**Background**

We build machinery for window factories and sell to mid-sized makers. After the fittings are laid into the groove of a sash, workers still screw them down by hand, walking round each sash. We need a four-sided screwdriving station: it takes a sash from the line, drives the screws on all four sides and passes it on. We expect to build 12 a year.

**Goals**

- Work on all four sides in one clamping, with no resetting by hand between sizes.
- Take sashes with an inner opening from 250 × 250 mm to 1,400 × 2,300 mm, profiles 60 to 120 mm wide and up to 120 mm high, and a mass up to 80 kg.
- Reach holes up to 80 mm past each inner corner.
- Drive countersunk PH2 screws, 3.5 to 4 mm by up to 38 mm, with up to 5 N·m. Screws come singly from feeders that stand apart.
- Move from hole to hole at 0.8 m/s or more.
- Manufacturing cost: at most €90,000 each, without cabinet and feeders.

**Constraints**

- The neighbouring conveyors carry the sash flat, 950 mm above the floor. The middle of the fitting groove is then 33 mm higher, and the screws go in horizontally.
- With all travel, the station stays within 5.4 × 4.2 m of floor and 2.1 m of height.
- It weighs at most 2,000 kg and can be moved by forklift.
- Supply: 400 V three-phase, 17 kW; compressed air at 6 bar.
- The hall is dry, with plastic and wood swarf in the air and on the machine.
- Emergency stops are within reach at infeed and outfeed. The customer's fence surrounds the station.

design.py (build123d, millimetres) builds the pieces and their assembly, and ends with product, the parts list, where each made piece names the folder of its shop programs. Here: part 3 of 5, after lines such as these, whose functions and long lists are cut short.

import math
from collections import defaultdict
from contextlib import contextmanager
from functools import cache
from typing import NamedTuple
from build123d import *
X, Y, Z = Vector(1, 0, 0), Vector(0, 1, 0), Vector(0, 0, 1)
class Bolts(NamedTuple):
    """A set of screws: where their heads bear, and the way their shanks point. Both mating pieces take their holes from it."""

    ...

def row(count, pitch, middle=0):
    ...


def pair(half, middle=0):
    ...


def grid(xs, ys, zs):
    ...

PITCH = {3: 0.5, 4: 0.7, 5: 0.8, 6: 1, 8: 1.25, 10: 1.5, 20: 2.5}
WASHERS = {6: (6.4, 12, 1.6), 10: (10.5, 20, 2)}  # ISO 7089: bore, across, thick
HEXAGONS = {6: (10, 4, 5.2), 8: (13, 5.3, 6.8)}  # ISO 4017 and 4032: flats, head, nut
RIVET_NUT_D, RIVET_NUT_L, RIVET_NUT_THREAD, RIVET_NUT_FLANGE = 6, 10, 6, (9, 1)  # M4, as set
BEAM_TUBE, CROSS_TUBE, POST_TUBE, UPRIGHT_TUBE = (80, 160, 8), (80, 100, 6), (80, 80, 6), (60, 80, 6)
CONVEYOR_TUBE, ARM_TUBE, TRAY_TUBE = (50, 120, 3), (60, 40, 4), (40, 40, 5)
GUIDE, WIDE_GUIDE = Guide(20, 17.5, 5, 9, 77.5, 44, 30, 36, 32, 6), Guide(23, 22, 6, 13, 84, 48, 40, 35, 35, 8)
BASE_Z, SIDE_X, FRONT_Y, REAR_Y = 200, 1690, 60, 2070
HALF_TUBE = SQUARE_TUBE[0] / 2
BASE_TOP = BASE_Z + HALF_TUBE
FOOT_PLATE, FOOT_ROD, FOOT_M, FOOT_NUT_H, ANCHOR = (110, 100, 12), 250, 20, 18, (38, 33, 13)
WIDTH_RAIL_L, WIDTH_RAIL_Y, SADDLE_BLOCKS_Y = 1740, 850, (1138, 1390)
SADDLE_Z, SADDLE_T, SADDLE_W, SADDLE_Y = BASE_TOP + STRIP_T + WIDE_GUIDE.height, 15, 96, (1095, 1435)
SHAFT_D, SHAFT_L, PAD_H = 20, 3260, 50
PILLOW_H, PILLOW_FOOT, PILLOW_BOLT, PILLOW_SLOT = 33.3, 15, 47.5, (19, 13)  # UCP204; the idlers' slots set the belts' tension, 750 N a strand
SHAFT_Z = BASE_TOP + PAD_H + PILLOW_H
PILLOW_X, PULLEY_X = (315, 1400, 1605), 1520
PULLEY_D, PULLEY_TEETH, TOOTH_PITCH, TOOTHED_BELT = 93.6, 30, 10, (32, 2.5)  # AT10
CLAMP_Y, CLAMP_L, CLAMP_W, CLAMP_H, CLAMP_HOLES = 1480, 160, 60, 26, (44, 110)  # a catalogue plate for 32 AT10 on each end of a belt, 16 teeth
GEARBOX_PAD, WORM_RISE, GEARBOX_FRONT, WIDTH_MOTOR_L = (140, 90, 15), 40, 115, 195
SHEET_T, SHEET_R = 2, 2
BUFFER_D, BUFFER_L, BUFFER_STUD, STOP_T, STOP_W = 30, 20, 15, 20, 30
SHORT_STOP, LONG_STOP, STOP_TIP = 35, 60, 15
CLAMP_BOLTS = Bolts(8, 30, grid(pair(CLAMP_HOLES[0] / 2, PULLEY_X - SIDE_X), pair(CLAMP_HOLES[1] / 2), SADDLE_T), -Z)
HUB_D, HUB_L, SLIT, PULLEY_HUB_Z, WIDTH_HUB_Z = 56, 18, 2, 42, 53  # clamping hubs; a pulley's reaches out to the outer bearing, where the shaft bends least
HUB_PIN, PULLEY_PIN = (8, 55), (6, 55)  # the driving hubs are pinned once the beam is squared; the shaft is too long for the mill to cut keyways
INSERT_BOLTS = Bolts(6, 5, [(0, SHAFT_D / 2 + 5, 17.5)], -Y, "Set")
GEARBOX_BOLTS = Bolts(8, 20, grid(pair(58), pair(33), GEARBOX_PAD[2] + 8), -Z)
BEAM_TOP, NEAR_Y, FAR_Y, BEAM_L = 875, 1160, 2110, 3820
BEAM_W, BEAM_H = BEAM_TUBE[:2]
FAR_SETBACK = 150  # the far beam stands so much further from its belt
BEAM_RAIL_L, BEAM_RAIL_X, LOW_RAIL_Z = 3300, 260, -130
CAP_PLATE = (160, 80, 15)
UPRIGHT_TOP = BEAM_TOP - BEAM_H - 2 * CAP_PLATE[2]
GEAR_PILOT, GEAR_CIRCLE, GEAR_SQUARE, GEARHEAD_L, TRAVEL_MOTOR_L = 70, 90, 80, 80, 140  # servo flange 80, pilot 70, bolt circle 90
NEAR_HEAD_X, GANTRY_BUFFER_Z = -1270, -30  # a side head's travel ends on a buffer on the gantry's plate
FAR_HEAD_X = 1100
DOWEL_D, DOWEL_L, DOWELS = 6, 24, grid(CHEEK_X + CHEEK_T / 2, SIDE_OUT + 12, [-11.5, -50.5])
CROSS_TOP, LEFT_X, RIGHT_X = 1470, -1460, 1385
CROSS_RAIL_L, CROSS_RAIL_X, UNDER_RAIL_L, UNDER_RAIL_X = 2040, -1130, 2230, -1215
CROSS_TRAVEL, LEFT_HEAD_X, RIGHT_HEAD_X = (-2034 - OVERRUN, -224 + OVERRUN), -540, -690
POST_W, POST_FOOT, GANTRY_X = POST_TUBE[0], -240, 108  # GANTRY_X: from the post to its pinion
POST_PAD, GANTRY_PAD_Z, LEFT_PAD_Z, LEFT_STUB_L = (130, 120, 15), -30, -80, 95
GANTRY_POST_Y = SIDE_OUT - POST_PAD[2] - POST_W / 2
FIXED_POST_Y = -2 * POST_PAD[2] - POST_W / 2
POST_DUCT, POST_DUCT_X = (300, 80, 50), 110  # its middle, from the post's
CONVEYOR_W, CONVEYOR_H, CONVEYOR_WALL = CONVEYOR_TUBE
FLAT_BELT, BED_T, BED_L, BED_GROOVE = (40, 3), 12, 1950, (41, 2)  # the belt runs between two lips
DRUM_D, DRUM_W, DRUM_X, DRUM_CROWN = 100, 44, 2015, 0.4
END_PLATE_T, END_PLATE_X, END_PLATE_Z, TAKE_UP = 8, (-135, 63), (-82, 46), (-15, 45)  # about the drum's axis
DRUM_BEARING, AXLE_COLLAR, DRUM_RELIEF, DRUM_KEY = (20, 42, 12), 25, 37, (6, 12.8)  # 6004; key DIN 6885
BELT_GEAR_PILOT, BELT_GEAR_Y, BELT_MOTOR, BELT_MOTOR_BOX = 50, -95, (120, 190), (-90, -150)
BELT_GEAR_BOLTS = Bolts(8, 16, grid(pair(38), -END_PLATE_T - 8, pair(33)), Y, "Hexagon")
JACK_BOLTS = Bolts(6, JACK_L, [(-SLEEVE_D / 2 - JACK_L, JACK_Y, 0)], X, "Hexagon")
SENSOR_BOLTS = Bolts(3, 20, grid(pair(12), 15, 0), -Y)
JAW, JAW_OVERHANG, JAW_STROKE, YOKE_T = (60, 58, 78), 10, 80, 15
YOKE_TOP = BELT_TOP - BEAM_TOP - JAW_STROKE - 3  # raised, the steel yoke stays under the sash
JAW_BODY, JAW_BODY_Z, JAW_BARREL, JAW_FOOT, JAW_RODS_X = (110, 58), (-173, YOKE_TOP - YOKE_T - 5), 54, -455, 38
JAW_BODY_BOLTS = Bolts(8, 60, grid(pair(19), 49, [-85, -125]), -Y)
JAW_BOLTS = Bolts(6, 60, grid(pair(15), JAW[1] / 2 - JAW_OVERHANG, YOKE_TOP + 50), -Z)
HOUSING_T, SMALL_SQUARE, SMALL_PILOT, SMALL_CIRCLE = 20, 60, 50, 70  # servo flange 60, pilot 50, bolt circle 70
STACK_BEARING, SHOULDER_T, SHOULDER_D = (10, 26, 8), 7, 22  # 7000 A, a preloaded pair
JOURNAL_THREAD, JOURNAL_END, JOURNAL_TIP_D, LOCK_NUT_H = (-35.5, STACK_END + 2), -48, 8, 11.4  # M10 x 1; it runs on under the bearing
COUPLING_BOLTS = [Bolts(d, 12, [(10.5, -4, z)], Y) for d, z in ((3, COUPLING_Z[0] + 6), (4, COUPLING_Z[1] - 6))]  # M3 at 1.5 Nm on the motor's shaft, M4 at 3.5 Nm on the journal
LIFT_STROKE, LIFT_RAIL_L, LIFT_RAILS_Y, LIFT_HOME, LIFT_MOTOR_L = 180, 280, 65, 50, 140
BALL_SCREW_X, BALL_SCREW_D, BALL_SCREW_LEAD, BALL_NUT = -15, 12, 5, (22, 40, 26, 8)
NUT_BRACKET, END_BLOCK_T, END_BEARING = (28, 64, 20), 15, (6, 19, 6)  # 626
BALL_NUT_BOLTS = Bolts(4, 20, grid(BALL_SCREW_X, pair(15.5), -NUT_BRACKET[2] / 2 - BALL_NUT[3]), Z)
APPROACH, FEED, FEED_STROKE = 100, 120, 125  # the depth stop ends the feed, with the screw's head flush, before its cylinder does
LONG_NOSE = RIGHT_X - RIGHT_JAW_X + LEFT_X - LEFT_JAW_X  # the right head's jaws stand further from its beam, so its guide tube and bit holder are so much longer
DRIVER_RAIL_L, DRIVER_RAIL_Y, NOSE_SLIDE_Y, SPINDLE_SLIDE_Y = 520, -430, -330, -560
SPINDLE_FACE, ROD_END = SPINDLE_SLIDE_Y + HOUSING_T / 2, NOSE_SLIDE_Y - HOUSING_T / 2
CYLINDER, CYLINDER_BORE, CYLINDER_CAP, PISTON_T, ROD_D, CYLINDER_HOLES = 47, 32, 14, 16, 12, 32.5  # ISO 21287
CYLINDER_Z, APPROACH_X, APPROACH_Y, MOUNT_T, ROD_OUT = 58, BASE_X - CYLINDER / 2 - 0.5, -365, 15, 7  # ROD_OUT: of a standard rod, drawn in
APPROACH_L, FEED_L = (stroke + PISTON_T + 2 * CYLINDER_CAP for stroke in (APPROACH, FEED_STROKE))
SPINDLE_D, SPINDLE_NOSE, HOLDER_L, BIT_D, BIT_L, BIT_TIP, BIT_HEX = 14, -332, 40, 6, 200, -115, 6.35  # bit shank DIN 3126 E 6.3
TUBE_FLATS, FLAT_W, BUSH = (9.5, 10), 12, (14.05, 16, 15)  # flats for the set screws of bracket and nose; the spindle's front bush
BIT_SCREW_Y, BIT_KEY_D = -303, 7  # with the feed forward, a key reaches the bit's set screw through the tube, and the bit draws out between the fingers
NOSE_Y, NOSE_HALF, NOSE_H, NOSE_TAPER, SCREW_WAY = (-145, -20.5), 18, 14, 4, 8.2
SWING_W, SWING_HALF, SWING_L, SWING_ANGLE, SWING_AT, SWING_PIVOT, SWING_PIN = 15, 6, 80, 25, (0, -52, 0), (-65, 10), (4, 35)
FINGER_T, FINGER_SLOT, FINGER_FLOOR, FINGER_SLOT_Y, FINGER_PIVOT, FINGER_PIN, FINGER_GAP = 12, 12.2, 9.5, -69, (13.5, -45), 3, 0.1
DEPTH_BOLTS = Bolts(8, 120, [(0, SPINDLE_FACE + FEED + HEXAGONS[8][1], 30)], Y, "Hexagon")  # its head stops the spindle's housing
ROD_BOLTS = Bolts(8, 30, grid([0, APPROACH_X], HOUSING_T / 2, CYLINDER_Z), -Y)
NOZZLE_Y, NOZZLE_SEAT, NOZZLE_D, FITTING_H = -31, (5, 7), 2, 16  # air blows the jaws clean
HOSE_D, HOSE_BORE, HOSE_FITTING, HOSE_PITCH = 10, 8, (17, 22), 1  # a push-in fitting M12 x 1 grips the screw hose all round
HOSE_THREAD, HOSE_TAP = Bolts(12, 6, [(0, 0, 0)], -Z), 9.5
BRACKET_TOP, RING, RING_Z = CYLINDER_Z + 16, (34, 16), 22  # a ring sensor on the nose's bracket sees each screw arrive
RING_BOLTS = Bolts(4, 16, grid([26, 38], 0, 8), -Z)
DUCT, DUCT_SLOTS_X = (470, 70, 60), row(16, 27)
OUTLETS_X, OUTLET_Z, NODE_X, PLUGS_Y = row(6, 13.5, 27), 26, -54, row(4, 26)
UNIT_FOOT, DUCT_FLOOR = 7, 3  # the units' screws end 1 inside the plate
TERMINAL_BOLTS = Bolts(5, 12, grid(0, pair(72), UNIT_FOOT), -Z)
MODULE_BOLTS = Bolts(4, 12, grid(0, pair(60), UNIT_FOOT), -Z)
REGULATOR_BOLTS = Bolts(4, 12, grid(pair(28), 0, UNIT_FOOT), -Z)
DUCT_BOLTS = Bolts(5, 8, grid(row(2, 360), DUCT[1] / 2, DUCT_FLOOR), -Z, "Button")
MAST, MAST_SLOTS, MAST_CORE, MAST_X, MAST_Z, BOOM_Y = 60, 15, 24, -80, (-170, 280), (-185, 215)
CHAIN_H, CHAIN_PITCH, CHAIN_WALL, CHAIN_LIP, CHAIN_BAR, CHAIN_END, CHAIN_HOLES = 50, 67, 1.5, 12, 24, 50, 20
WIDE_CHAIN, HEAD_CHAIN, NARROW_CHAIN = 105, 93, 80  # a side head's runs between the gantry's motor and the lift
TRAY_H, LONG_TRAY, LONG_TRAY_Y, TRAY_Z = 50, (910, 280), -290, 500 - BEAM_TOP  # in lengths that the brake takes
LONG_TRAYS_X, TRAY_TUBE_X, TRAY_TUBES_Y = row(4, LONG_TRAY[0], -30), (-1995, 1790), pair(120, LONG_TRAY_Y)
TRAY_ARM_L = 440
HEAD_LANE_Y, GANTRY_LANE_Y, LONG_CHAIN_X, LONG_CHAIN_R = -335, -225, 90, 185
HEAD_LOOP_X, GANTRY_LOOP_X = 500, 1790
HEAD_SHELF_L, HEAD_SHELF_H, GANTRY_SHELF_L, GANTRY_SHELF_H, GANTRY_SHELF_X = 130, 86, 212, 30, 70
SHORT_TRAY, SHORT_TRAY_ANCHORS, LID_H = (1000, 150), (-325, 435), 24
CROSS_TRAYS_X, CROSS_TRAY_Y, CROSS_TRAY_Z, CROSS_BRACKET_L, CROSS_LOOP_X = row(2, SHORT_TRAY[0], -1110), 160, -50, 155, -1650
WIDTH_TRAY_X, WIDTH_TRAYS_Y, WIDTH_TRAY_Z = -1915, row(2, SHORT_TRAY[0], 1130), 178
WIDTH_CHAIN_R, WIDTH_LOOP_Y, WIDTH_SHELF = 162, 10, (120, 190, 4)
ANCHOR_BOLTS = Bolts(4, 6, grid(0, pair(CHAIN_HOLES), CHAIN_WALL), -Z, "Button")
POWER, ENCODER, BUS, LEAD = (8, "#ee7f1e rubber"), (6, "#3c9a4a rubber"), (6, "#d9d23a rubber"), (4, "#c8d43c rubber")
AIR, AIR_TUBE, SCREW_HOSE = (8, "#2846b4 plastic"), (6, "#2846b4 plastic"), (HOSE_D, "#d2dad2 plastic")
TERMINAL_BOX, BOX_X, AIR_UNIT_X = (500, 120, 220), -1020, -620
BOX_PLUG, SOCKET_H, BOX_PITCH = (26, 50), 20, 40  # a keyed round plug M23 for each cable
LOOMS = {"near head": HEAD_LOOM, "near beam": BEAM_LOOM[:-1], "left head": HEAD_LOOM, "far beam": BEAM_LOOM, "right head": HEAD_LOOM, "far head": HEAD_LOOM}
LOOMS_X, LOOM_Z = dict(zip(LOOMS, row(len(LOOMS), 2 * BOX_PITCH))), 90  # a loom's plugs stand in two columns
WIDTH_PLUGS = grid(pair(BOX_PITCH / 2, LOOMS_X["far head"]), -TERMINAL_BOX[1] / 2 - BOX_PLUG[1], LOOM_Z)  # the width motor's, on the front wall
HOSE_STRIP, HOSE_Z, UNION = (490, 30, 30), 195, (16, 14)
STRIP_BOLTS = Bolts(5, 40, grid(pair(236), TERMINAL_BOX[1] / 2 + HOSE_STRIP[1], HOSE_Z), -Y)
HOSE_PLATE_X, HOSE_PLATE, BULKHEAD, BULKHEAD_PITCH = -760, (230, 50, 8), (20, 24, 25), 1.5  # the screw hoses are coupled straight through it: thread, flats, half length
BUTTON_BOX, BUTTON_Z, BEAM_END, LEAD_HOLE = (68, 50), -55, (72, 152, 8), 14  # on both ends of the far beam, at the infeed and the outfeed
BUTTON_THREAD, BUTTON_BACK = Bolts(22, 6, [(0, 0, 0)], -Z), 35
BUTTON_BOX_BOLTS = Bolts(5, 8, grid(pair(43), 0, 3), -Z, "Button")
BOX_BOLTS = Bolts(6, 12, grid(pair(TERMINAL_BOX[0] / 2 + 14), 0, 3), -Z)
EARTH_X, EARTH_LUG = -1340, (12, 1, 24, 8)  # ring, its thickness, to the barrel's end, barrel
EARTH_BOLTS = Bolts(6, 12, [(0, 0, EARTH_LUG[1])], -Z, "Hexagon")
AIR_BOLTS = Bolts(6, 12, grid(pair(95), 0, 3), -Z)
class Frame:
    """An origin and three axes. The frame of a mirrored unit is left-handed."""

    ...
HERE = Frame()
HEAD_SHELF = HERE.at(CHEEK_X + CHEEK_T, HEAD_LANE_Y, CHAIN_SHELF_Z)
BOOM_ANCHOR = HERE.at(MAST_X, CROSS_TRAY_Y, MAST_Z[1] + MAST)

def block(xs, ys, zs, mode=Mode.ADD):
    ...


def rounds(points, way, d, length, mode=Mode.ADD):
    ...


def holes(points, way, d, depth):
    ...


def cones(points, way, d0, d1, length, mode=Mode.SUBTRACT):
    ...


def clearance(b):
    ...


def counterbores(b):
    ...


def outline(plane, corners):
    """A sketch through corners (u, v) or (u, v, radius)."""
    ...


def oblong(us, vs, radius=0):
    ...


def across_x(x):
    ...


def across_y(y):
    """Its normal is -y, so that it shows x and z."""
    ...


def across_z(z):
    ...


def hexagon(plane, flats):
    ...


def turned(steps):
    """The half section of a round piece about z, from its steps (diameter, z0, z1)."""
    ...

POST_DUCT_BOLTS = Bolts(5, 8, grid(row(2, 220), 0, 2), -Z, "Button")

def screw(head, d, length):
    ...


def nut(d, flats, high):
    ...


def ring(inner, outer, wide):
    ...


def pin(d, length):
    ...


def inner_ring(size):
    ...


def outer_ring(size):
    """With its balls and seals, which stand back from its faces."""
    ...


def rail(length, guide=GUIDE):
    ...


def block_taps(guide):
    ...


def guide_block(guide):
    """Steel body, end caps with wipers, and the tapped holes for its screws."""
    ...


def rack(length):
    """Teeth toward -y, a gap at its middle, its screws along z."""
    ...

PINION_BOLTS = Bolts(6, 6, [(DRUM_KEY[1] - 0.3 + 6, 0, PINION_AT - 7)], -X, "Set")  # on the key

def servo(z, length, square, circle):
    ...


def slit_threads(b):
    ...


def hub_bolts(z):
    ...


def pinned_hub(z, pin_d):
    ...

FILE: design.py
def make_ball_nut():
    d, long, wide, t = BALL_NUT
    seat = -NUT_BRACKET[2] / 2
    with BuildPart() as p:
        extrude(outline(Plane((BALL_SCREW_X, 0, seat)), oblong(pair(wide / 2), pair(long / 2), 9)), -t)
        rounds([(BALL_SCREW_X, 0, seat)], Z, d, NUT_BRACKET[2] - 1)
        holes([(BALL_SCREW_X, 0, seat - t)], Z, BALL_SCREW_D + 0.1, 40)
        clearance(BALL_NUT_BOLTS)
    return p.part


def hub_steps(d, collar, half, play=0):
    return [(d + 2 * play, -half, -5 - play), (collar + 2 * play, -5 - play, 5 + play), (d + 2 * play, 5 + play, half)]


def make_pillow_block():
    """About z, its foot toward -y."""
    top = PILLOW_FOOT - PILLOW_H
    with BuildPart() as p:
        extrude(outline(across_y(top), oblong(pair(63.5), pair(19), 10)), PILLOW_FOOT)
        extrude(outline(across_z(-12), [(-33, top), (33, top), (31, 0), (-31, 0)]), 24)
        rounds([(0, 0, -13)], Z, 65, 26)
        revolve(turned(hub_steps(29, 40, 20, 0.05)), Axis.Z, mode=Mode.SUBTRACT)
        with BuildSketch(across_y(top)), Locations(*[(x, 0) for x in pair(PILLOW_BOLT)]):
            SlotOverall(*PILLOW_SLOT)
        extrude(amount=PILLOW_FOOT, mode=Mode.SUBTRACT)
    return p.part


def make_pillow_insert():
    with BuildPart() as p:
        revolve(turned([*hub_steps(29, 40, 13), (29, 13, 22)]), Axis.Z)
        holes([(0, 0, -20)], Z, SHAFT_D, 50)
        holes(INSERT_BOLTS.seats, INSERT_BOLTS.way, INSERT_BOLTS.d, SHAFT_D / 2)
    return p.part


def make_toothed_pulley():
    half = TOOTHED_BELT[0] / 2 + 2
    with BuildPart() as p:
        Cylinder(PULLEY_D / 2, 2 * half)
        with PolarLocations(PULLEY_D / 2, PULLEY_TEETH):
            Box(4.7, 5.5, 2 * half, mode=Mode.SUBTRACT)
        for way in (Z, -Z):
            rounds([way * half], way, PULLEY_D + 8, 2)
        rounds([(0, 0, 0)], Z, HUB_D, PULLEY_HUB_Z + HUB_L)
        Hole(SHAFT_D / 2)
        pinned_hub(PULLEY_HUB_Z, PULLEY_PIN[0])
    return p.part


def belt(centres, d, size):
    """Closed, in the xz plane about its middle."""
    with BuildPart() as p:
        with BuildSketch(Plane.XZ):
            SlotCenterToCenter(centres, d + 2 * size[1])
            SlotCenterToCenter(centres, d, mode=Mode.SUBTRACT)
        extrude(amount=size[0] / 2, both=True)
    return p.part


def make_toothed_belt():
    return belt(REAR_Y - FRONT_Y, PULLEY_D, TOOTHED_BELT)  # drawn closed and without its teeth; each of its ends lies in a clamp of its own


def make_flat_belt():
    return belt(2 * DRUM_X, DRUM_D, FLAT_BELT)  # drawn through the tube, then closed by a pin in its lacing, which is left off


CLAMP_TAPS = Bolts(CLAMP_BOLTS.d, CLAMP_H, [(x, y, 0) for x, y, _ in CLAMP_BOLTS.seats], -Z)


def make_belt_clamp():
    """Toothed plate and back plate are drawn as one"""
    x, strand = PULLEY_X - SIDE_X, SHAFT_Z - PULLEY_D / 2 - SADDLE_Z
    with BuildPart() as p:
        block(pair(CLAMP_W / 2, x), pair(CLAMP_L / 2), (-CLAMP_H, 0))
        block(pair(TOOTHED_BELT[0] / 2 + 0.1, x), pair(CLAMP_L), (strand - TOOTHED_BELT[1], strand), Mode.SUBTRACT)
        holes(CLAMP_TAPS.seats, -Z, CLAMP_TAPS.d, CLAMP_TAPS.length)
    return p.part


def make_width_gearbox():
    foot = BASE_TOP + GEARBOX_PAD[2] - SHAFT_Z
    with BuildPart() as p:
        extrude(outline(across_x(-45), [(-52, foot), (55, foot), (55, WORM_RISE + 44, 6), (-GEARBOX_FRONT, WORM_RISE + 44, 3), (-GEARBOX_FRONT, WORM_RISE - 44, 3), (-52, WORM_RISE - 44, 8)]), 90)
        block(pair(GEARBOX_PAD[0] / 2), pair(GEARBOX_PAD[1] / 2), (foot, foot + 8))
        rounds([(-50, 0, 0)], X, 76, 100)
        revolve(outline(Plane.XY, [(-60, 0), *[(x, d / 2) for d, *ends in hub_steps(35, 60, 60, 0.05) for x in ends], (60, 0)]), Axis.X, mode=Mode.SUBTRACT)
        clearance(HERE.at(0, 0, BASE_TOP - SHAFT_Z).bolts(GEARBOX_BOLTS))
    return p.part


def make_width_hub():
    with BuildPart() as p:
        revolve(turned([*hub_steps(35, 60, WIDTH_HUB_Z), (HUB_D, WIDTH_HUB_Z, WIDTH_HUB_Z + HUB_L)]), Axis.Z)
        holes([(0, 0, -60)], Z, SHAFT_D, 140)
        pinned_hub(WIDTH_HUB_Z, HUB_PIN[0])
    return p.part


def make_width_motor():
    return servo(0, WIDTH_MOTOR_L, GEAR_SQUARE, GEAR_CIRCLE)


def belt_output_steps(play=0):
    d = DRUM_BEARING[0] + 2 * play
    return [(d, BELT_GEAR_Y - 25 - play, BELT_GEAR_Y - 10 - play), (60 + 2 * play, BELT_GEAR_Y - 10 - play, BELT_GEAR_Y + 10 + play), (d, BELT_GEAR_Y + 10 + play, (CONVEYOR_W + DRUM_W) / 2)]


def make_belt_gearmotor():
    """Bevel gearbox on a flange, its motor hanging down"""
    y, (box_y, box_z) = BELT_GEAR_Y, BELT_MOTOR_BOX
    with BuildPart() as p:
        extrude(outline(across_y(-END_PLATE_T), oblong(pair(50), pair(45), 6)), 8)
        rounds([(0, -END_PLATE_T + 4, 0)], -Y, BELT_GEAR_PILOT, -y)
        rounds([(0, y + 36, 0)], -Y, 92, 72)
        rounds([(0, y, 0)], -Z, 66, 65)
        rounds([(0, y, -62)], -Z, *BELT_MOTOR)
        block(pair(36), (y + box_y, y), pair(40, box_z))  # terminal box
        revolve(outline(Plane.XY, [(0, belt_output_steps(0.05)[0][1]), *[(d / 2, v) for d, *ends in belt_output_steps(0.05) for v in ends], (0, belt_output_steps()[-1][2])]), Axis.Y, mode=Mode.SUBTRACT)
        clearance(BELT_GEAR_BOLTS)
    return p.part


def make_belt_output():
    with BuildPart() as p:
        revolve(turned(belt_output_steps()), Axis.Z)
        block((0, DRUM_KEY[1] - 0.3), pair(DRUM_KEY[0] / 2), pair(16, CONVEYOR_W / 2))  # key DIN 6885
    return p.part


# ======== Pneumatics, bits and electrics

def cylinder_barrel(length):
    """Its front on y = 0 and its rod toward +y; ports and reed switches lie on top."""
    half = CYLINDER / 2
    extrude(outline(across_y(0), oblong(pair(half), pair(half), 4)), length)
    for x in pair(half - 1):
        block(pair(1, x), (CYLINDER_CAP - length, -CYLINDER_CAP), pair(3), Mode.SUBTRACT)
    holes([(0, -CYLINDER_CAP, 0)], -Y, CYLINDER_BORE, length - 2 * CYLINDER_CAP)
    holes([(0, 0, 0)], -Y, ROD_D + 0.1, CYLINDER_CAP)
    rounds(grid(0, [-CYLINDER_CAP / 2, CYLINDER_CAP / 2 - length], half), Z, 12, 12)
    block(pair(3, 10), (-length + 22, -22), (half, half + 4))
    holes(CYLINDER_TAPS.seats, CYLINDER_TAPS.way, CYLINDER_TAPS.d, CYLINDER_TAPS.length)


CYLINDER_TAPS = Bolts(6, 13, grid(pair(CYLINDER_HOLES / 2), 0, pair(CYLINDER_HOLES / 2)), -Y)


def make_approach_cylinder():
    with BuildPart() as p:
        cylinder_barrel(APPROACH_L)
    return p.part


def make_feed_cylinder():
    with BuildPart() as p:
        cylinder_barrel(FEED_L)
    return p.part


ROD_TAP = 15


def piston_rod(length):
    """From its tapped end at z = 0 down to the back of its piston."""
    with BuildPart() as p:
        revolve(turned([(CYLINDER_BORE - 0.1, -length, PISTON_T - length), (ROD_D, PISTON_T - length, 0)]), Axis.Z)
        holes([(0, 0, 0)], -Z, ROD_BOLTS.d, ROD_TAP)
    return p.part


def make_approach_rod():
    return piston_rod(ROD_END - APPROACH_Y + APPROACH_L - CYLINDER_CAP)

def make_feed_rod():
    return piston_rod(ROD_END - SPINDLE_FACE + HOUSING_T + CYLINDER_CAP + PISTON_T)


JAW_PISTON_Z, JAW_VALVE = JAW_FOOT + 120, (30, -260)
YOKE_TAPS = Bolts(6, 13, [(x, y, YOKE_TOP) for x, y, _ in JAW_BOLTS.seats], -Z)


def make_jaw_cylinder():
    y = JAW_BODY[1] / 2
    with BuildPart() as p:
        block(pair(JAW_BODY[0] / 2), (0, JAW_BODY[1]), JAW_BODY_Z)
        extrude(outline(across_z(JAW_FOOT), oblong(pair(JAW_BARREL / 2), pair(JAW_BARREL / 2, y), 6)), JAW_BODY_Z[0] - JAW_FOOT)
        block(pair(12), (y, JAW_BODY[1] + 20), pair(JAW_VALVE[0], JAW_VALVE[1]))  # valve and switch plug
        holes(grid([-JAW_RODS_X, JAW_RODS_X], y, 0), -Z, 16.1, -JAW_BODY_Z[0])
        holes([(0, y, 0)], -Z, 16.1, -JAW_PISTON_Z)
        holes([(0, y, JAW_PISTON_Z)], Z, 40, PISTON_T + JAW_STROKE)
        counterbores(JAW_BODY_BOLTS)
    return p.part


def make_jaw_yoke():
    y, low = JAW_BODY[1] / 2, YOKE_TOP - YOKE_T
    with BuildPart() as p:
        block(pair(JAW_BODY[0] / 2 - 3), (2, JAW_BODY[1] - 2), (low, YOKE_TOP))
        rounds(grid([-JAW_RODS_X, JAW_RODS_X], y, low), -Z, 16, low - JAW_BODY_Z[0] + JAW_STROKE + 20)
        rounds([(0, y, low)], -Z, 16, low - JAW_PISTON_Z)
        rounds([(0, y, JAW_PISTON_Z)], Z, 39.9, PISTON_T)
        holes(YOKE_TAPS.seats, -Z, YOKE_TAPS.d, YOKE_TAPS.length)
    return p.part


BIT_SEAT = BIT_TIP - BIT_L - SPINDLE_NOSE
BIT_BOLTS = Bolts(4, 3, [(0, BIT_HEX / 2 + 3, BIT_SCREW_Y - SPINDLE_NOSE)], -Y, "Set")


def make_bit_holder(longer=0):
    with BuildPart() as p:
        revolve(turned([(8, -10, 0), (SPINDLE_D, 0, HOLDER_L + longer)]), Axis.Z)
        extrude(hexagon(across_z(BIT_SEAT + longer), BIT_HEX), HOLDER_L, mode=Mode.SUBTRACT)
        holes([(0, 0, BIT_SCREW_Y + longer - SPINDLE_NOSE)], Y, BIT_BOLTS.d, SPINDLE_D / 2)
    return p.part


def make_bit():
    with BuildPart() as p:
        extrude(hexagon(Plane.XY, BIT_HEX), 25)
        rounds([(0, 0, 25)], Z, BIT_D, BIT_L - 31)
        cones([(0, 0, BIT_L - 6)], Z, BIT_D, 1.4, 6, Mode.ADD)
        with Locations(*grid(pair(2.1), pair(2.1), BIT_L - 2)):
            Box(3, 3, 6, mode=Mode.SUBTRACT)  # PH2 flutes
    return p.part


def make_air_fitting():
    with BuildPart() as p:
        revolve(turned([(NOZZLE_SEAT[0], -5, 0), (9.8, 0, FITTING_H)]), Axis.Z)
        extrude(hexagon(Plane.XY, 10), 6)
        holes([(0, 0, FITTING_H)], -Z, 2.5, FITTING_H + 5)
    return p.part


def make_hose_fitting():
    (flats, high), end = HOSE_FITTING, -HOSE_THREAD.length
    with BuildPart() as p:
        revolve(turned([(HOSE_THREAD.d, end, 0), (flats - 0.2, 0, high)]), Axis.Z)
        extrude(hexagon(Plane.XY, flats), high / 2)
        holes([(0, 0, end)], Z, HOSE_BORE, high - end)
        holes([(0, 0, high)], -Z, HOSE_D, high - 4)
    return p.part


def make_hose_bulkhead():
    """Straight through, with its fixed collar on z = 0."""
    (d, flats, half), middle_z = BULKHEAD, -HOSE_PLATE[2] / 2
    with BuildPart() as p:
        rounds([(0, 0, middle_z - half)], Z, d, 2 * half)
        extrude(hexagon(Plane.XY, flats), 6)
        holes([(0, 0, middle_z - half)], Z, HOSE_BORE, 2 * half)
        for way in (Z, -Z):
            holes([Z * middle_z + way * half], -way, HOSE_D, half - 5)
    return p.part


def make_screw_sensor():
    across, t = RING
    with BuildPart() as p:
        block(pair(across / 2), pair(t / 2), (0, RING_Z + across / 2))
        block((0, RING_BOLTS.seats[-1][0] + 7), pair(t / 2), (0, RING_BOLTS.seats[-1][2]))
        holes([(0, -t / 2, RING_Z)], Y, HOSE_D + 0.2, t)
        clearance(RING_BOLTS)
    return p.part


def make_valve_terminal():
    with BuildPart() as p:
        block(pair(68), pair(79), (0, UNIT_FOOT))
        block(pair(68), pair(54), (UNIT_FOOT, 40))
        block((-68, -18), pair(54), (40, 78))  # bus node
        for x in OUTLETS_X:
            block(pair(6.2, x), (-48, 54), (40, 82))
        rounds(grid(OUTLETS_X, -54, OUTLET_Z), -Y, 10, 12)
        clearance(TERMINAL_BOLTS)
    return p.part


def make_input_module():
    with BuildPart() as p:
        block(pair(16), pair(66), (0, UNIT_FOOT))
        block(pair(16), pair(54), (UNIT_FOOT, 34))
        rounds(grid(0, PLUGS_Y, 34), Z, 16, 32)  # M12 plugs
        clearance(MODULE_BOLTS)
    return p.part


def make_regulator():
    with BuildPart() as p:
        block(pair(34), pair(12), (0, UNIT_FOOT))
        block(pair(20), pair(22), (UNIT_FOOT, 46))
        rounds([(0, 22, 26)], Y, 32, 40)
        rounds([(0, 0, 46)], Z, 40, 18)  # gauge
        rounds([(0, -22, 26)], -Y, 12, 12)
        clearance(REGULATOR_BOLTS)
    return p.part


def make_wiring_duct():
    long, wide, deep = DUCT
    with BuildPart() as p:
        block(pair(long / 2), (0, wide), (0, deep))
        block(pair(long / 2), (2, wide - 2), (DUCT_FLOOR, deep - 2), Mode.SUBTRACT)
        for x in DUCT_SLOTS_X:
            block(pair(11, x), (wide - 2, wide), (10, deep - 8), Mode.SUBTRACT)
        clearance(DUCT_BOLTS)
        holes(DUCT_BOLTS.seats, Z, 11, deep)
    return p.part


def make_post_duct():
    long, wide, deep = POST_DUCT
    with BuildPart() as p:
        block(pair(long / 2), pair(wide / 2), (0, deep))
        block(pair(long / 2), pair(wide / 2 - 2), (2, deep - 2), Mode.SUBTRACT)
        clearance(POST_DUCT_BOLTS)
        holes(POST_DUCT_BOLTS.seats, Z, 11, deep)
    return p.part


def make_sash_sensor():
    with BuildPart() as p:
        block(pair(17), (0, 15), (-12, 20))
        holes([(0, 7.5, 20)], -Z, 9, 1)  # lens
        clearance(SENSOR_BOLTS)
    return p.part


STRIP_TAPS = Bolts(5, 10, [(x, TERMINAL_BOX[1] / 2, z) for x, _, z in STRIP_BOLTS.seats], -Y)


def box_plug(loom, k):
    """Where a loom's k-th cable or air hose leaves the box's rear wall."""
    kinds, hoses = LOOMS[loom], (AIR, AIR_TUBE)
    count = sum((kind in hoses) == (kinds[k] in hoses) for kind in kinds[:k] if kind != SCREW_HOSE)
    x = pair(BOX_PITCH / 2, LOOMS_X[loom])[count % 2]
    if kinds[k] in hoses:
        return Vector(x, TERMINAL_BOX[1] / 2 + HOSE_STRIP[1] + UNION[1], HOSE_Z)
    return Vector(x, TERMINAL_BOX[1] / 2 + BOX_PLUG[1], row(4, BOX_PITCH, LOOM_Z)[count // 2])


def box_plugs(*wanted):
    return [box_plug(loom, k) for loom, kinds in LOOMS.items() for k, kind in enumerate(kinds) if kind in wanted]


def make_hose_strip():
    """On the box's rear wall, for air only: it comes in at one end, and leaves to the rear for four heads and four jaws."""
    (long, deep, high), wall = HOSE_STRIP, TERMINAL_BOX[1] / 2
    with BuildPart() as p:
        block(pair(long / 2), (wall, wall + deep), pair(high / 2, HOSE_Z))
        rounds(box_plugs(AIR, AIR_TUBE), -Y, *UNION)
        rounds([(long / 2, wall + deep / 2, HOSE_Z)], X, *UNION)
        clearance(STRIP_BOLTS)
    return p.part


def make_terminal_box():
    long, deep, high = TERMINAL_BOX
    with BuildPart() as p:
        block(pair(long / 2), pair(deep / 2), (0, high))
        block(pair(long / 2 - 1.5), pair(deep / 2 - 1.5), (3, high - 1.5), Mode.SUBTRACT)
        block(pair(long / 2 + 26), pair(28), (0, 3))
        block(pair(long / 2 - 30), pair(22), (3, 50))  # terminal rail
        rounds(grid(row(12, BOX_PITCH), row(3, BOX_PITCH), high), Z, BOX_PLUG[0], SOCKET_H)  # a socket for each of the cabinet's cables
        rounds(box_plugs(POWER, ENCODER, BUS, LEAD), -Y, *BOX_PLUG)
        rounds(WIDTH_PLUGS, Y, *BOX_PLUG)
        rounds(STRIP_TAPS.seats, -Y, 14, STRIP_TAPS.length)  # weld nuts
        holes(STRIP_TAPS.seats, -Y, STRIP_TAPS.d, STRIP_TAPS.length)
        clearance(BOX_BOLTS)
    return p.part


def make_button_box():
    side, high = BUTTON_BOX
    with BuildPart() as p:
        extrude(outline(Plane.XY, oblong(pair(side / 2), pair(side / 2), 5)), high)
        block(pair(side / 2 - 3), pair(side / 2 - 3), (3, high - BUTTON_THREAD.length), Mode.SUBTRACT)
        block(pair(side / 2 + 16), pair(15), (0, 3))
        holes([(0, 0, high)], -Z, BUTTON_THREAD.d, BUTTON_THREAD.length)
        holes([(0, 0, 0)], Z, LEAD_HOLE, 3)
        clearance(BUTTON_BOX_BOLTS)
    return p.part


def make_stop_button():
    with BuildPart() as p:
        revolve(turned([(18, -BUTTON_BACK, -BUTTON_THREAD.length), (BUTTON_THREAD.d, -BUTTON_THREAD.length, 0), (30, 0, 10), (18, 10, 18), (40, 18, 32)]), Axis.Z)
        fillet(p.edges().sort_by(Axis.Z)[-1], 8)
    return p.part


def make_earth_lug():
    across, t, end, barrel = EARTH_LUG
    with BuildPart() as p:
        rounds([(0, 0, 0)], Z, across, t)
        block((0, end), pair(barrel / 2 - 1), (0, t))
        rounds([(end, 0, barrel / 2 + t / 2)], -X, barrel, end / 2)
        clearance(EARTH_BOLTS)
    return p.part


def make_air_unit():
    with BuildPart() as p:
        block(pair(108), pair(28), (0, 3))
        block(pair(80), pair(32), (3, 130))
        rounds([(-40, 0, 130)], Z, 50, 45)
        rounds([(-40, 32, 95)], Y, 50, 20)  # gauge
        rounds([(40, 32, 60)], Y, 26, 22)  # inlet G1/2
        clearance(AIR_BOLTS)
    return p.part


# ======== Energy chains

def chain(width, radius, loop, end):
    """From its fixed end at x = 0 to the loop about x = loop, and back on top to x = end.
    Its stiff links, their pivots and the strain relief combs in its end brackets are drawn as one thin band"""
    def run(a, b, z):
        count = max(round(abs(b - a) / CHAIN_PITCH), 1)
        return [Vector(a + (b - a) * k / count, z) for k in range(count + 1)]

    low = CHAIN_H / 2
    bend = [Vector(loop, low + radius) + Vector(0, -radius).rotate(Axis.Z, 180 * k / 9) for k in range(1, 9)]
    pins = run(0, loop, low) + bend + run(loop, end, low + 2 * radius)
    normals = [Z.cross(b - a).normalized() for a, b in zip(pins, pins[1:])]
    mitres = [normals[0], *((a + b) / (1 + a.dot(b)) for a, b in zip(normals, normals[1:])), normals[-1]]

    def band(v0, v1):
        edge = lambda v: [tuple(p + m * v)[:2] for p, m in zip(pins, mitres)]
        return edge(v0) + edge(v1)[::-1]

    def bar(a, b, n, v0, v1):
        return [tuple(p + n * v)[:2] for p, v in ((a, v0), (b, v0), (b, v1), (a, v1))]

    skins = [(-low, CHAIN_WALL - low), (low - CHAIN_WALL, low)]
    links = [((a + b) / 2, (b - a).normalized() * CHAIN_BAR / 2, n) for a, b, n in zip(pins, pins[1:], normals)][1:-1]
    with BuildPart() as p:
        with BuildSketch(Plane.XZ) as cheeks:
            Polygon(*band(-low, low), align=None)
            with Locations(*pins[1:-1]):
                Circle(5, mode=Mode.SUBTRACT)
        with BuildSketch(Plane.XZ) as lips:
            for skin in skins:
                Polygon(*band(*skin), align=None)
        with BuildSketch(Plane.XZ) as bars:
            add([outline(Plane.XY, bar(middle - half, middle + half, n, *skin)) for middle, half, n in links for skin in skins])
            Polygon(*bar(pins[0], pins[0] + X * CHAIN_END, normals[0], *skins[0]), align=None)
            Polygon(*bar(pins[-1] + X * CHAIN_END, pins[-1], normals[-1], *skins[1]), align=None)
        extrude(bars.sketch, width / 2, both=True)
        for side in (Y, -Y):
            extrude(lips.sketch.moved(Location(side * width / 2)), CHAIN_LIP, dir=-side)
            extrude(cheeks.sketch.moved(Location(side * width / 2)), CHAIN_WALL, dir=-side)
        clearance(HERE.at(CHAIN_END / 2, 0, 0).bolts(ANCHOR_BOLTS))
        clearance(HERE.at(end + CHAIN_END / 2, 0, 2 * radius).bolts(ANCHOR_BOLTS))
    return p.part


def head_chain(x):
    """Width, radius, loop and moving end, for a side head that stands at x."""
    return HEAD_CHAIN, LONG_CHAIN_R, HEAD_LOOP_X + (x - NEAR_HEAD_X) / 2 - LONG_CHAIN_X, x + HEAD_SHELF.origin.X + HEAD_SHELF_L - CHAIN_END - LONG_CHAIN_X


CROSS_CHAIN_X = CROSS_TRAYS_X[0] + SHORT_TRAY_ANCHORS[1] + CHAIN_END / 2
WIDTH_CHAIN_Y, WIDTH_SHELF_Y = WIDTH_TRAYS_Y[0] + SHORT_TRAY_ANCHORS[0] + CHAIN_END / 2, 600


def cross_chain(x):
    radius = (BOOM_ANCHOR.origin.Z - CROSS_TRAY_Z - SHEET_T) / 2
    return WIDE_CHAIN, radius, CROSS_CHAIN_X - CROSS_LOOP_X - (x - RIGHT_HEAD_X) / 2, CROSS_CHAIN_X - x - MAST_X - CHAIN_END / 2


CHAINS = {"Width chain": (WIDE_CHAIN, WIDTH_CHAIN_R, WIDTH_CHAIN_Y - WIDTH_LOOP_Y, WIDTH_CHAIN_Y - WIDTH_SHELF_Y - CHAIN_END / 2),
          "Near head chain": head_chain(NEAR_HEAD_X), "Far head chain": head_chain(FAR_HEAD_X),
          "Gantry chain": (NARROW_CHAIN, LONG_CHAIN_R, GANTRY_LOOP_X - LONG_CHAIN_X, RIGHT_X + GANTRY_X + GANTRY_SHELF_X - CHAIN_END / 2 - LONG_CHAIN_X),
          "Left head chain": cross_chain(LEFT_HEAD_X), "Right head chain": cross_chain(RIGHT_HEAD_X)}


# ======== Parts list

STEEL, ALUMINIUM, GALVANISED, ACETAL = "mild steel S235", "aluminium 6061-T6", "galvanised steel DX51D", "acetal (POM)"
GREY = "#b6bdbd paint"
PIECES, MAKERS, MIRRORS = {}, {}, {}


def listed(name, maker, mirror, entry):
    """mirror: the axis square to the piece's own plane of symmetry, which lets it serve in a mirrored unit; None for a round piece."""
    PIECES[name], MIRRORS[name] = entry, mirror
    MAKERS[name] = maker or globals()["make_" + name.lower().replace(" ", "_")]


def made(material, finish, **by_mirror):
    for mirror, names in by_mirror.items():
        for name in names.split(", "):
            listed(name, None, mirror, {"folder": name.lower().replace(" ", "_"), "material": material, "finish": finish})


def bought(name, sold_as, material=None, finish=None, maker=None, mirror="x", **more):
    looks = {"material": material, "finish": finish or material} if material else {}
    listed(name, maker, mirror, {"bought": sold_as, **looks, **more})


def threads(b, male=False, pitch=None):
    return [{"male": male, "d": b.d, "pitch": pitch or PITCH[b.d], "from": list(seat), "to": list(Vector(seat) + b.way * b.length)} for seat in b.seats]


made(STEEL, GREY,
     x="Side tube, Front tube, Ladder tube, Middle tube, Fork pocket, Width strip, Bearing pad, Gearbox pad, Saddle gusset, Saddle upright, Rear upright, Cap plate, "
       "Beam pad, Long beam, Beam strip, Beam rack strip, Short stop, Long stop, Carrier block, Carrier stub, Front post, Post stub, Post pad, Post seat, "
       "Post head plate, Post gusset, Cross beam, Cross strip, Under strip, Cross rack strip, Jaw arm, Near jaw reach, Far jaw reach, Fixed jaw seat, "
       "Moving jaw seat, Reach plate, Conveyor tube, Tray arm",
     y="Rear tube, Rear post, Foot lug, Guard bracket, Width tray bracket, Cross tray bracket, Width stop, Tail plate, Drive plate, Tray tube, Width shelf, Beam end",
     z="Saddle plate, Hose plate")
made(STEEL, "zinc steel", x="Tension sleeve, Guard strap, Driver base", y="Head shelf, Gantry shelf, Lift slide", z="Foot plate")
made("steel C45", "#5c6063 steel", x="Cross shaft, Idler shaft")
made("steel C45", "blackened steel", x="Tail axle", y="Guide tube, Long guide tube")
made(GALVANISED, "zinc steel", x="Long lid, Short lid", y="Belt guard, Long tray, Short tray")
made(ALUMINIUM, "aluminium", x="Post adapter, Top plate, Gantry top plate, Under plate, Side cheek, Cross cheek, Lantern, Spindle housing, Tail drum",
     y="Side head plate, Cross head plate, Gantry plate, Lift housing, Nut bracket, End block, Driver slide, Nose bracket, Drive drum", z="Roller arm, Striker, Cylinder mount")
made(ALUMINIUM, "#79828a paint", z="Valve plate")
made("aluminium 6063-T6", "aluminium", x="Boom, Mast")
made("alloy steel 42CrMo4", "steel", x="Spindle shaft")
made("alloy steel 42CrMo4", "blackened steel", x="Nose, Feed tube")
made("tool steel O1", "blackened steel", z="Finger")
made("spring steel", "spring steel", x="Finger spring")
made(ACETAL, "white plastic", x="Jaw, Roller")
made("HDPE", "#4fae52 plastic", x="Slide bed")

for rail_name, rail_length in (("Beam rail", BEAM_RAIL_L), ("Cross rail", CROSS_RAIL_L), ("Under rail", UNDER_RAIL_L), ("Lift rail", LIFT_RAIL_L), ("Driver rail", DRIVER_RAIL_L)):
    bought(rail_name, f"profile rail HGR20 x {rail_length}", "hardened steel", "#6d7378 steel", lambda n=rail_length: rail(n))
bought("Width rail", f"profile rail HGR25 x {WIDTH_RAIL_L}", "hardened steel", "#6d7378 steel", lambda: rail(WIDTH_RAIL_L, WIDE_GUIDE))
bought("Guide block", "recirculating ball guide block HGH20CA", "hardened steel", "steel", lambda: guide_block(GUIDE), grams=300, threads=threads(block_taps(GUIDE)))
bought("Width block", "recirculating ball guide block HGH25CA", "hardened steel", "steel", lambda: guide_block(WIDE_GUIDE), grams=510, threads=threads(block_taps(WIDE_GUIDE)))
RACK_SET = "rack and pinion set, module 2, 30 teeth, hardened"
bought("Beam rack", RACK_SET, "hardened steel", "blackened steel", lambda: rack(BEAM_RAIL_L))
bought("Cross rack", RACK_SET, "hardened steel", "steel", lambda: rack(CROSS_RAIL_L))
bought("Pinion", RACK_SET, "hardened steel", "blackened steel", mirror=None, threads=threads(PINION_BOLTS))
TRAVEL_DRIVE = "servo gearmotor 400 V 750 W 3000 rpm, planetary 10:1, multi-turn encoder, brake"
bought("Travel gearhead", TRAVEL_DRIVE, "steel", "aluminium", grams=1900)
bought("Travel motor", TRAVEL_DRIVE, "steel", "black paint", grams=3200)
bought("Travel output", TRAVEL_DRIVE, "steel", mirror="y", grams=330)
SPINDLE_DRIVE = "servo gearmotor 400 V 750 W 7500 rpm, planetary 3:1, encoder"
bought("Spindle gearhead", SPINDLE_DRIVE, "steel", "aluminium", grams=900)
bought("Spindle motor", SPINDLE_DRIVE, "steel", "#505356 paint", grams=2000)
bought("Spindle output", SPINDLE_DRIVE, "steel", grams=140)
LIFT_DRIVE = "servo motor 400 V 400 W 3000 rpm, multi-turn encoder, brake"
bought("Lift motor", LIFT_DRIVE, "steel", "#7d8387 paint", grams=1300)
bought("Lift rotor", LIFT_DRIVE, "steel", grams=450)
WIDTH_DRIVE = "servo gearmotor 400 V 1 kW 3000 rpm, worm 25:1, hollow shaft with clamping hub and pin hole, multi-turn encoder, brake"
bought("Width gearbox", WIDTH_DRIVE, "aluminium", grams=5200)
bought("Width motor", WIDTH_DRIVE, "steel", "black paint", grams=4400)
bought("Width hub", WIDTH_DRIVE, "steel", grams=850, threads=slit_threads(hub_bolts(WIDTH_HUB_Z)))
BELT_DRIVE = "bevel geared motor 400 V 0.37 kW 1400 rpm, 15:1, flange mounted"
bought("Belt gearmotor", BELT_DRIVE, "aluminium", "#9fb0c0 paint", grams=8200)
bought("Belt output", BELT_DRIVE, "steel", mirror="y", grams=800)
bought("Coupling", "jaw coupling 30 x 35 with clamping hubs, bores 8 (screw M4) and 14 (screw M3), 12 Nm", "aluminium", grams=50, threads=[t for b in COUPLING_BOLTS for t in slit_threads(b)])
bought("Ball screw", "ball screw 12 x 5 with flanged nut, ends machined", "hardened steel", "steel", threads=threads(Bolts(10, JOURNAL_THREAD[1] - JOURNAL_THREAD[0], [(0, 0, JOURNAL_THREAD[0])], Z), True, 1))
bought("Ball nut", "ball screw 12 x 5 with flanged nut, ends machined", "hardened steel", "steel", mirror="y")
bought("Pillow block", "pillow block bearing UCP204", "cast iron", "#778082 paint", grams=520)
bought("Pillow insert", "pillow block bearing UCP204", "hardened steel", "steel", threads=threads(INSERT_BOLTS))
bought("Toothed pulley", "timing pulley AT10, 30 teeth, with clamping hub 56 x 40 and pin hole, bore 20", "aluminium", threads=slit_threads(hub_bolts(PULLEY_HUB_Z)))
bought("Toothed belt", "timing belt 32 AT10, open length 4320, steel cord", "TPU", "white plastic")
bought("Belt clamp", "clamp plate 160 x 60 for timing belt 32 AT10, with back plate", "aluminium", mirror="y", threads=threads(CLAMP_TAPS))
bought("Flat belt", "flat conveyor belt 40 x 3, polyurethane on fabric, open length 8375, with plastic spiral lacing", "TPU", "#f0a038 rubber")
bought("Buffer", f"cellular polyurethane buffer {BUFFER_D} x {BUFFER_L}, 25 J, with stud M6", "rubber", "black rubber", mirror=None, threads=threads(Bolts(6, BUFFER_STUD, [(0, 0, 0)], -Z), True))
for cylinder_name, stroke, rod_out in (("Approach", APPROACH, ROD_END - APPROACH_Y), ("Feed", FEED_STROKE, ROD_END - SPINDLE_FACE + HOUSING_T - FEED_STROKE)):
    CYLINDER_NAME = f"compact pneumatic cylinder ISO 21287, 32 x {stroke}, cushioned, piston rod extended by {rod_out - ROD_OUT:g}, with two reed switches"
    bought(f"{cylinder_name} cylinder", CYLINDER_NAME, "aluminium", threads=threads(CYLINDER_TAPS))
    bought(f"{cylinder_name} rod", CYLINDER_NAME, "stainless steel", threads=threads(Bolts(8, ROD_TAP, [(0, 0, 0)], -Z)))
JAW_CYLINDER = f"guided pneumatic cylinder 40 x {JAW_STROKE} with 24 V valve, adjustable exhaust throttles and two reed switches"
bought("Jaw cylinder", JAW_CYLINDER, "aluminium", "#8b9396 paint", grams=3300)
bought("Jaw yoke", JAW_CYLINDER, "steel", threads=threads(YOKE_TAPS))
for holder_name, holder_more in (("Bit holder", 0), ("Long bit holder", LONG_NOSE)):
    bought(holder_name, f"bit holder 1/4 in x {HOLDER_L + holder_more} with set screw, stud M8", "steel", maker=lambda n=holder_more: make_bit_holder(n),
           threads=threads(Bolts(8, 10, [(0, 0, 0)], -Z), True) + threads(HERE.at(0, 0, holder_more).bolts(BIT_BOLTS)))
bought("Bit", "screwdriver bit PH2 x 200, shank E 6.3", "hardened steel", "steel")
bought("Shoulder screw", "shoulder screw ISO 7379, 8 x 20, M6", "steel", threads=threads(Bolts(6, 11, [(0, 0, 0)], -Z), True))
bought("Air fitting", "push-in fitting M5 for 6 mm tube, with sealing ring", "brass", "steel", threads=threads(Bolts(NOZZLE_SEAT[0], 5, [(0, 0, 0)], -Z), True))
bought("Hose fitting", "straight push-in fitting M12 x 1 for 10 mm screw hose, full bore 8", "brass", "steel", threads=threads(HOSE_THREAD, True, HOSE_PITCH))
BULKHEAD_NAME = "straight push-in bulkhead coupling M20 x 1.5 for 10 mm screw hose, full bore 8, with its nut"
bought("Hose bulkhead", BULKHEAD_NAME, "brass", "steel", threads=threads(Bolts(BULKHEAD[0], BULKHEAD[2] + HOSE_PLATE[2] / 2, [(0, 0, 0)], -Z), True, BULKHEAD_PITCH))
bought("Bulkhead nut", BULKHEAD_NAME, "brass", "steel", lambda: nut(*BULKHEAD[:2], 6), threads=threads(Bolts(BULKHEAD[0], 6, [(0, 0, 0)], Z), pitch=BULKHEAD_PITCH))
bought("Screw sensor", "inductive ring sensor 24 V, opening 10.2", "PA6", "black plastic", mirror="y")
bought("Spindle bush", "plain bush 14 x 16 x 15, bronze-backed PTFE", "phosphor bronze", maker=lambda: ring(*BUSH))
bought("Valve terminal", "valve terminal 24 V, six 5/2 valves with adjustable exhaust throttles, fieldbus node", "aluminium", "#9aa3ab paint", grams=1400)
bought("Input module", "fieldbus input module 24 V, 4 x M12, IP67", "PA6", "black plastic", grams=190)
bought("Regulator", "pressure regulator G1/4 with gauge", "aluminium", grams=260)
bought("Wiring duct", f"slotted wiring duct 70 x 60 x {DUCT[0]} with lid", "PVC", "#a9aca6 plastic")
bought("Post duct", "wiring duct {1} x {2} x {0} with lid".format(*POST_DUCT), "PVC", "#a9aca6 plastic")
bought("Sash sensor", "diffuse light sensor 24 V", "ABS", "black plastic")
bought("Terminal box", "connection box IP54, 400 V, with terminals, and a screened round socket and keyed plug for each cable", "steel", GREY, grams=13000, threads=threads(STRIP_TAPS))
bought("Hose strip", "air manifold with eight push-in outlets", "aluminium", grams=850)
bought("Button box", "enclosure IP65 for one push button, with cable gland", "PC", "#e6c21e plastic", threads=threads(HERE.at(0, 0, BUTTON_BOX[1]).bolts(BUTTON_THREAD), pitch=1.5))
bought("Stop button", "emergency stop button, two NC contacts, 24 V", "PA6", "#c81e1e plastic", threads=threads(BUTTON_THREAD, True, 1.5))
bought("Earth lug", "ring terminal DIN 46234, M6, 10 mm2, for the protective earth", "copper", "zinc steel", mirror="y")
bought("Air unit", "air service unit G1/2 with 24 V dump valve, pressure switch and hose couplings", "aluminium", mirror="y", grams=2600)
for chain_name, chain_size in CHAINS.items():
    bought(chain_name, f"energy chain {chain_size[0]} x {CHAIN_H}, open, radius {chain_size[1]:.0f}", "PA6", "black plastic", lambda s=chain_size: chain(*s), mirror="y", flexible=True)  # it bends at its pivots
STACK_PAIR = "angular contact ball bearing 7000 A, 10 x 26 x 8, sealed, ground for a preloaded pair back to back"
bought("Stack inner ring", STACK_PAIR, "hardened steel", "steel", lambda: inner_ring(STACK_BEARING))
bought("Stack outer ring", STACK_PAIR, "hardened steel", "steel", lambda: outer_ring(STACK_BEARING))
for bearing_name, code, bearing_size in (("End", 626, END_BEARING), ("Drum", 6004, DRUM_BEARING)):
    bought(f"{bearing_name} inner ring", f"BEARING {code}", maker=lambda s=bearing_size: inner_ring(s))
    bought(f"{bearing_name} outer ring", f"BEARING {code}", maker=lambda s=bearing_size: outer_ring(s))
bought("Foot rod", f"ROD M{FOOT_M}x{FOOT_ROD}")
bought("Foot nut", f"ISO4032 M{FOOT_M}", maker=lambda: nut(FOOT_M, 30, FOOT_NUT_H))
bought("Lock nut", "ISO10511 M10x1")
for nut_name, nut_d in (("Jack nut", JACK_BOLTS.d), ("Depth nut", DEPTH_BOLTS.d)):
    bought(nut_name, f"ISO4032 M{nut_d}", maker=lambda d=nut_d: nut(d, *HEXAGONS[d][::2]))
for nut_name, nut_head in (("Rivet nut", "small countersunk head"), ("Flanged rivet nut", "flat head")):
    bought(nut_name, f"blind rivet nut M4, steel, {nut_head}", "steel", "zinc steel", mirror=None, threads=threads(Bolts(4, RIVET_NUT_THREAD, [(0, 0, RIVET_NUT_THREAD - RIVET_NUT_L)], -Z)))
for washer_d, washer_size in WASHERS.items():
    bought(f"Washer M{washer_d}", f"ISO7089 M{washer_d}", maker=lambda s=washer_size: ring(*s))
for pin_name, pin_size in (("Dowel", (DOWEL_D, DOWEL_L)), ("Hub pin", HUB_PIN), ("Pulley pin", PULLEY_PIN), ("Swing pin", SWING_PIN), ("Finger pin", (FINGER_PIN, 2 * NOSE_H))):
    bought(pin_name, "ISO2338 {}x{}".format(*pin_size), maker=lambda s=pin_size: pin(*s))
SCREW_STANDARD = {"Cap": "ISO4762", "Button": "ISO7380", "Countersunk": "ISO10642", "Hexagon": "ISO4017", "Set": "ISO4026"}


@cache
def shape(name):
    return MAKERS[name]()


@cache
def middle(name):
    return tuple(shape(name).bounding_box(optimal=False).center())


# ======== Where each copy stands, what it moves with, and when it goes in

places, bodies, steps = defaultdict(list), defaultdict(list, frame=[]), [[]]
joins, joints, stops, couples, followers, springs, slings, drives, tools, loops, cables = ([] for _ in range(11))


def stand(name, frame, body):
    origin, axes = frame.origin, list(frame.axes)
    if axes[0].cross(axes[1]).dot(axes[2]) < 0:  # a mirrored unit: the same piece, turned over
        k = "xyz".index(MIRRORS[name] or "y")
        origin, axes[k] = origin + axes[k] * 2 * (middle(name)[k] if MIRRORS[name] else 0), -axes[k]
    places[name].append(Location(Plane(origin, x_dir=axes[0], z_dir=axes[2])))
    bodies[body].append(copy := f"{name}-{len(places[name])}")
    return copy


def step(copies, way=None, travel=80, **how):
    steps[-1].append({"put": list(copies), **({"from": list(way), "travel": travel} if way is not None else {}), **how})


def put(name, frame, body, way=None, travel=80, **joined):
    """One copy in a step of its own; joined: the kind of join, and the copy or copies that it goes to."""
    copy = stand(name, frame, body)
    step([copy], way, travel)
    for kind, others in joined.items():
        joins.extend([copy, other, kind] for other in ([others] if isinstance(others, str) else others))
    return copy


def unit(parts, way=None, travel=80):
    """The parts of one bought unit, each (name, frame, body)."""
    copies = [stand(*part) for part in parts]
    step(copies, way, travel)
    return copies


def along(frame, point, way):
    """A frame at a point whose z is way."""
    return frame.at(*Vector(point), x=Y if abs(way.X) > 0.9 else X, z=way)


def screws(b, frame, body, travel=None, then=None):
    """then: a second move, where something stands in line with them."""
    name = f"{b.head} screw M{b.d}x{b.length}"
    if name not in PIECES:
        bought(name, f"{SCREW_STANDARD[b.head]} M{b.d}x{b.length}", maker=lambda: screw(b.head, b.d, b.length), mirror=None)
    copies = [stand(name, along(frame, seat, -b.way), body) for seat in b.seats]
    out, travel = frame.way(-b.way), travel or b.length + 2
    step(copies, **({"way": out, "travel": travel} if then is None else moves(out * travel, then)))
    return copies


def washers(b, frame, body, travel=10):
    """Under the heads of a set of screws."""
    step([stand(f"Washer M{b.d}", along(frame, Vector(seat) + b.way * WASHERS[b.d][2], -b.way), body) for seat in b.seats], frame.way(-b.way), travel)


def rivet_nuts(b, under, frame, body, sheet, name="Rivet nut"):
    """Set in a thin wall; their faces lie so far under the heads of a set of screws."""
    copies = [stand(name, along(frame, Vector(seat) + b.way * under, -b.way), body) for seat in b.seats]
    step(copies, frame.way(-b.way), RIVET_NUT_L + 2)
    joins.extend([copy, sheet, "crimp"] for copy in copies)


def moves(*legs):
    """The way out of a place, one straight move after the other."""
    return {"path": [list(leg) for leg in legs]}


@contextmanager
def group(name, way=None, travel=200, **how):
    """Built on the bench, then put in as one."""
    steps.append([])
    yield
    inside = steps.pop()
    steps[-1].append({"group": name, "steps": inside})
    step(["@" + name], way, travel, **how)


def joint(name, kind, on, at, axis, travel=None, **more):
    """Each joint moves the body of its own name."""
    joints.append({"name": name, "type": kind, "on": on, "moves": name, "at": list(at), "axis": list(axis), **({"range": list(travel)} if travel else {}), **more})


def drive(name, by, rated, peak, speed, **more):
    drives.append({"joint": name, "by": by, "rated": rated, "peak": peak, "speed": speed, **more})


def weld_strip(name, frame, body, beam):
    return put(name, frame, body, frame.way(Z), weld=beam)


def fit_rail(name, bolts, frame, body):
    copy = put(name, frame, body, frame.way(Z), 30)
    screws(bolts, frame, body)
    return copy


def slide_on(frame, length, riders, name="Guide block", end=1):
    """Blocks (x, body) go on from one end of their rail, the farthest first."""
    return [put(name, frame.at(x, 0, 0), body, frame.way(X * end), length / 2 - end * x + 50) for x, body in sorted(riders, key=lambda rider: end * rider[0])]


def buffer(frame, body):
    return put("Buffer", frame, body, frame.way(Z), BUFFER_STUD + 1)


def beam_stop(name, frame, body, beam, facing, length):
    put(name, frame, body, frame.way(Z), weld=beam)
    return along(frame, (facing * STOP_T / 2, 0, length - STOP_TIP), X * facing)


STOP_BACK = BUFFER_L + STOP_T / 2
SIDES = {"right": HERE, "left": Frame(x=-X)}
NEAR, FAR = Frame((0, NEAR_Y, BEAM_TOP)), Frame((0, FAR_Y, BEAM_TOP), y=-Y)
LONG = {"near": (NEAR, "width", 0), "far": (FAR, "frame", FAR_SETBACK)}  # frame, body, setback
GANTRY = {"near": "length near", "far": "length"}
SIDE_HEADS = {"near": NEAR_HEAD_X, "far": FAR_HEAD_X}
CROSS = {"left": (Frame((LEFT_X - BEAM_W / 2, FAR_Y - FIXED_POST_Y, CROSS_TOP), x=Y, y=X), "frame", LEFT_HEAD_X),
         "right": (Frame((RIGHT_X + BEAM_W / 2, FAR_Y - GANTRY_POST_Y, CROSS_TOP), x=Y, y=-X), "length", RIGHT_HEAD_X)}
LEFT_POST_Y = FIXED_POST_Y - LEFT_STUB_L
FRONT_POSTS = {"left": (NEAR.at(LEFT_X, LEFT_POST_Y, 0), "width"), "right": (NEAR.at(RIGHT_X, GANTRY_POST_Y, 0), "length near")}
UPRIGHT = dict(x=Z, z=-X)
BOX_AT, HOSE_PLATE_AT = HERE.at(BOX_X, REAR_Y, BASE_TOP), HERE.at(HOSE_PLATE_X, REAR_Y + HALF_TUBE, BASE_Z)
racks, marks = {}, {}


def tray_frame(beam, arms, body):
    """Two long tubes on the arms of a beam's uprights."""
    z = TRAY_Z - TRAY_TUBE[1] / 2
    return [put("Tray tube", beam.at(sum(TRAY_TUBE_X) / 2, y, z), body, Z, weld=arms) for y in TRAY_TUBES_Y]

def upright(name, beam, x, foot, body, on):
    """An upright with its cap plate and its tray arm."""
    tube_ = put(name, beam.at(x, BEAM_W / 2, (foot + UPRIGHT_TOP) / 2 - BEAM_TOP, **UPRIGHT), body, Z, weld=on)
    put("Cap plate", beam.at(x, BEAM_W / 2, -BEAM_H - CAP_PLATE[2]), body, Z, weld=tube_)
    face = (BEAM_W - UPRIGHT_TUBE[0]) / 2
    return tube_, put("Tray arm", beam.at(x, face - TRAY_ARM_L / 2, TRAY_Z - TRAY_TUBE[1] - ARM_TUBE[1] / 2, x=Y), body, beam.way(-Y), weld=tube_)
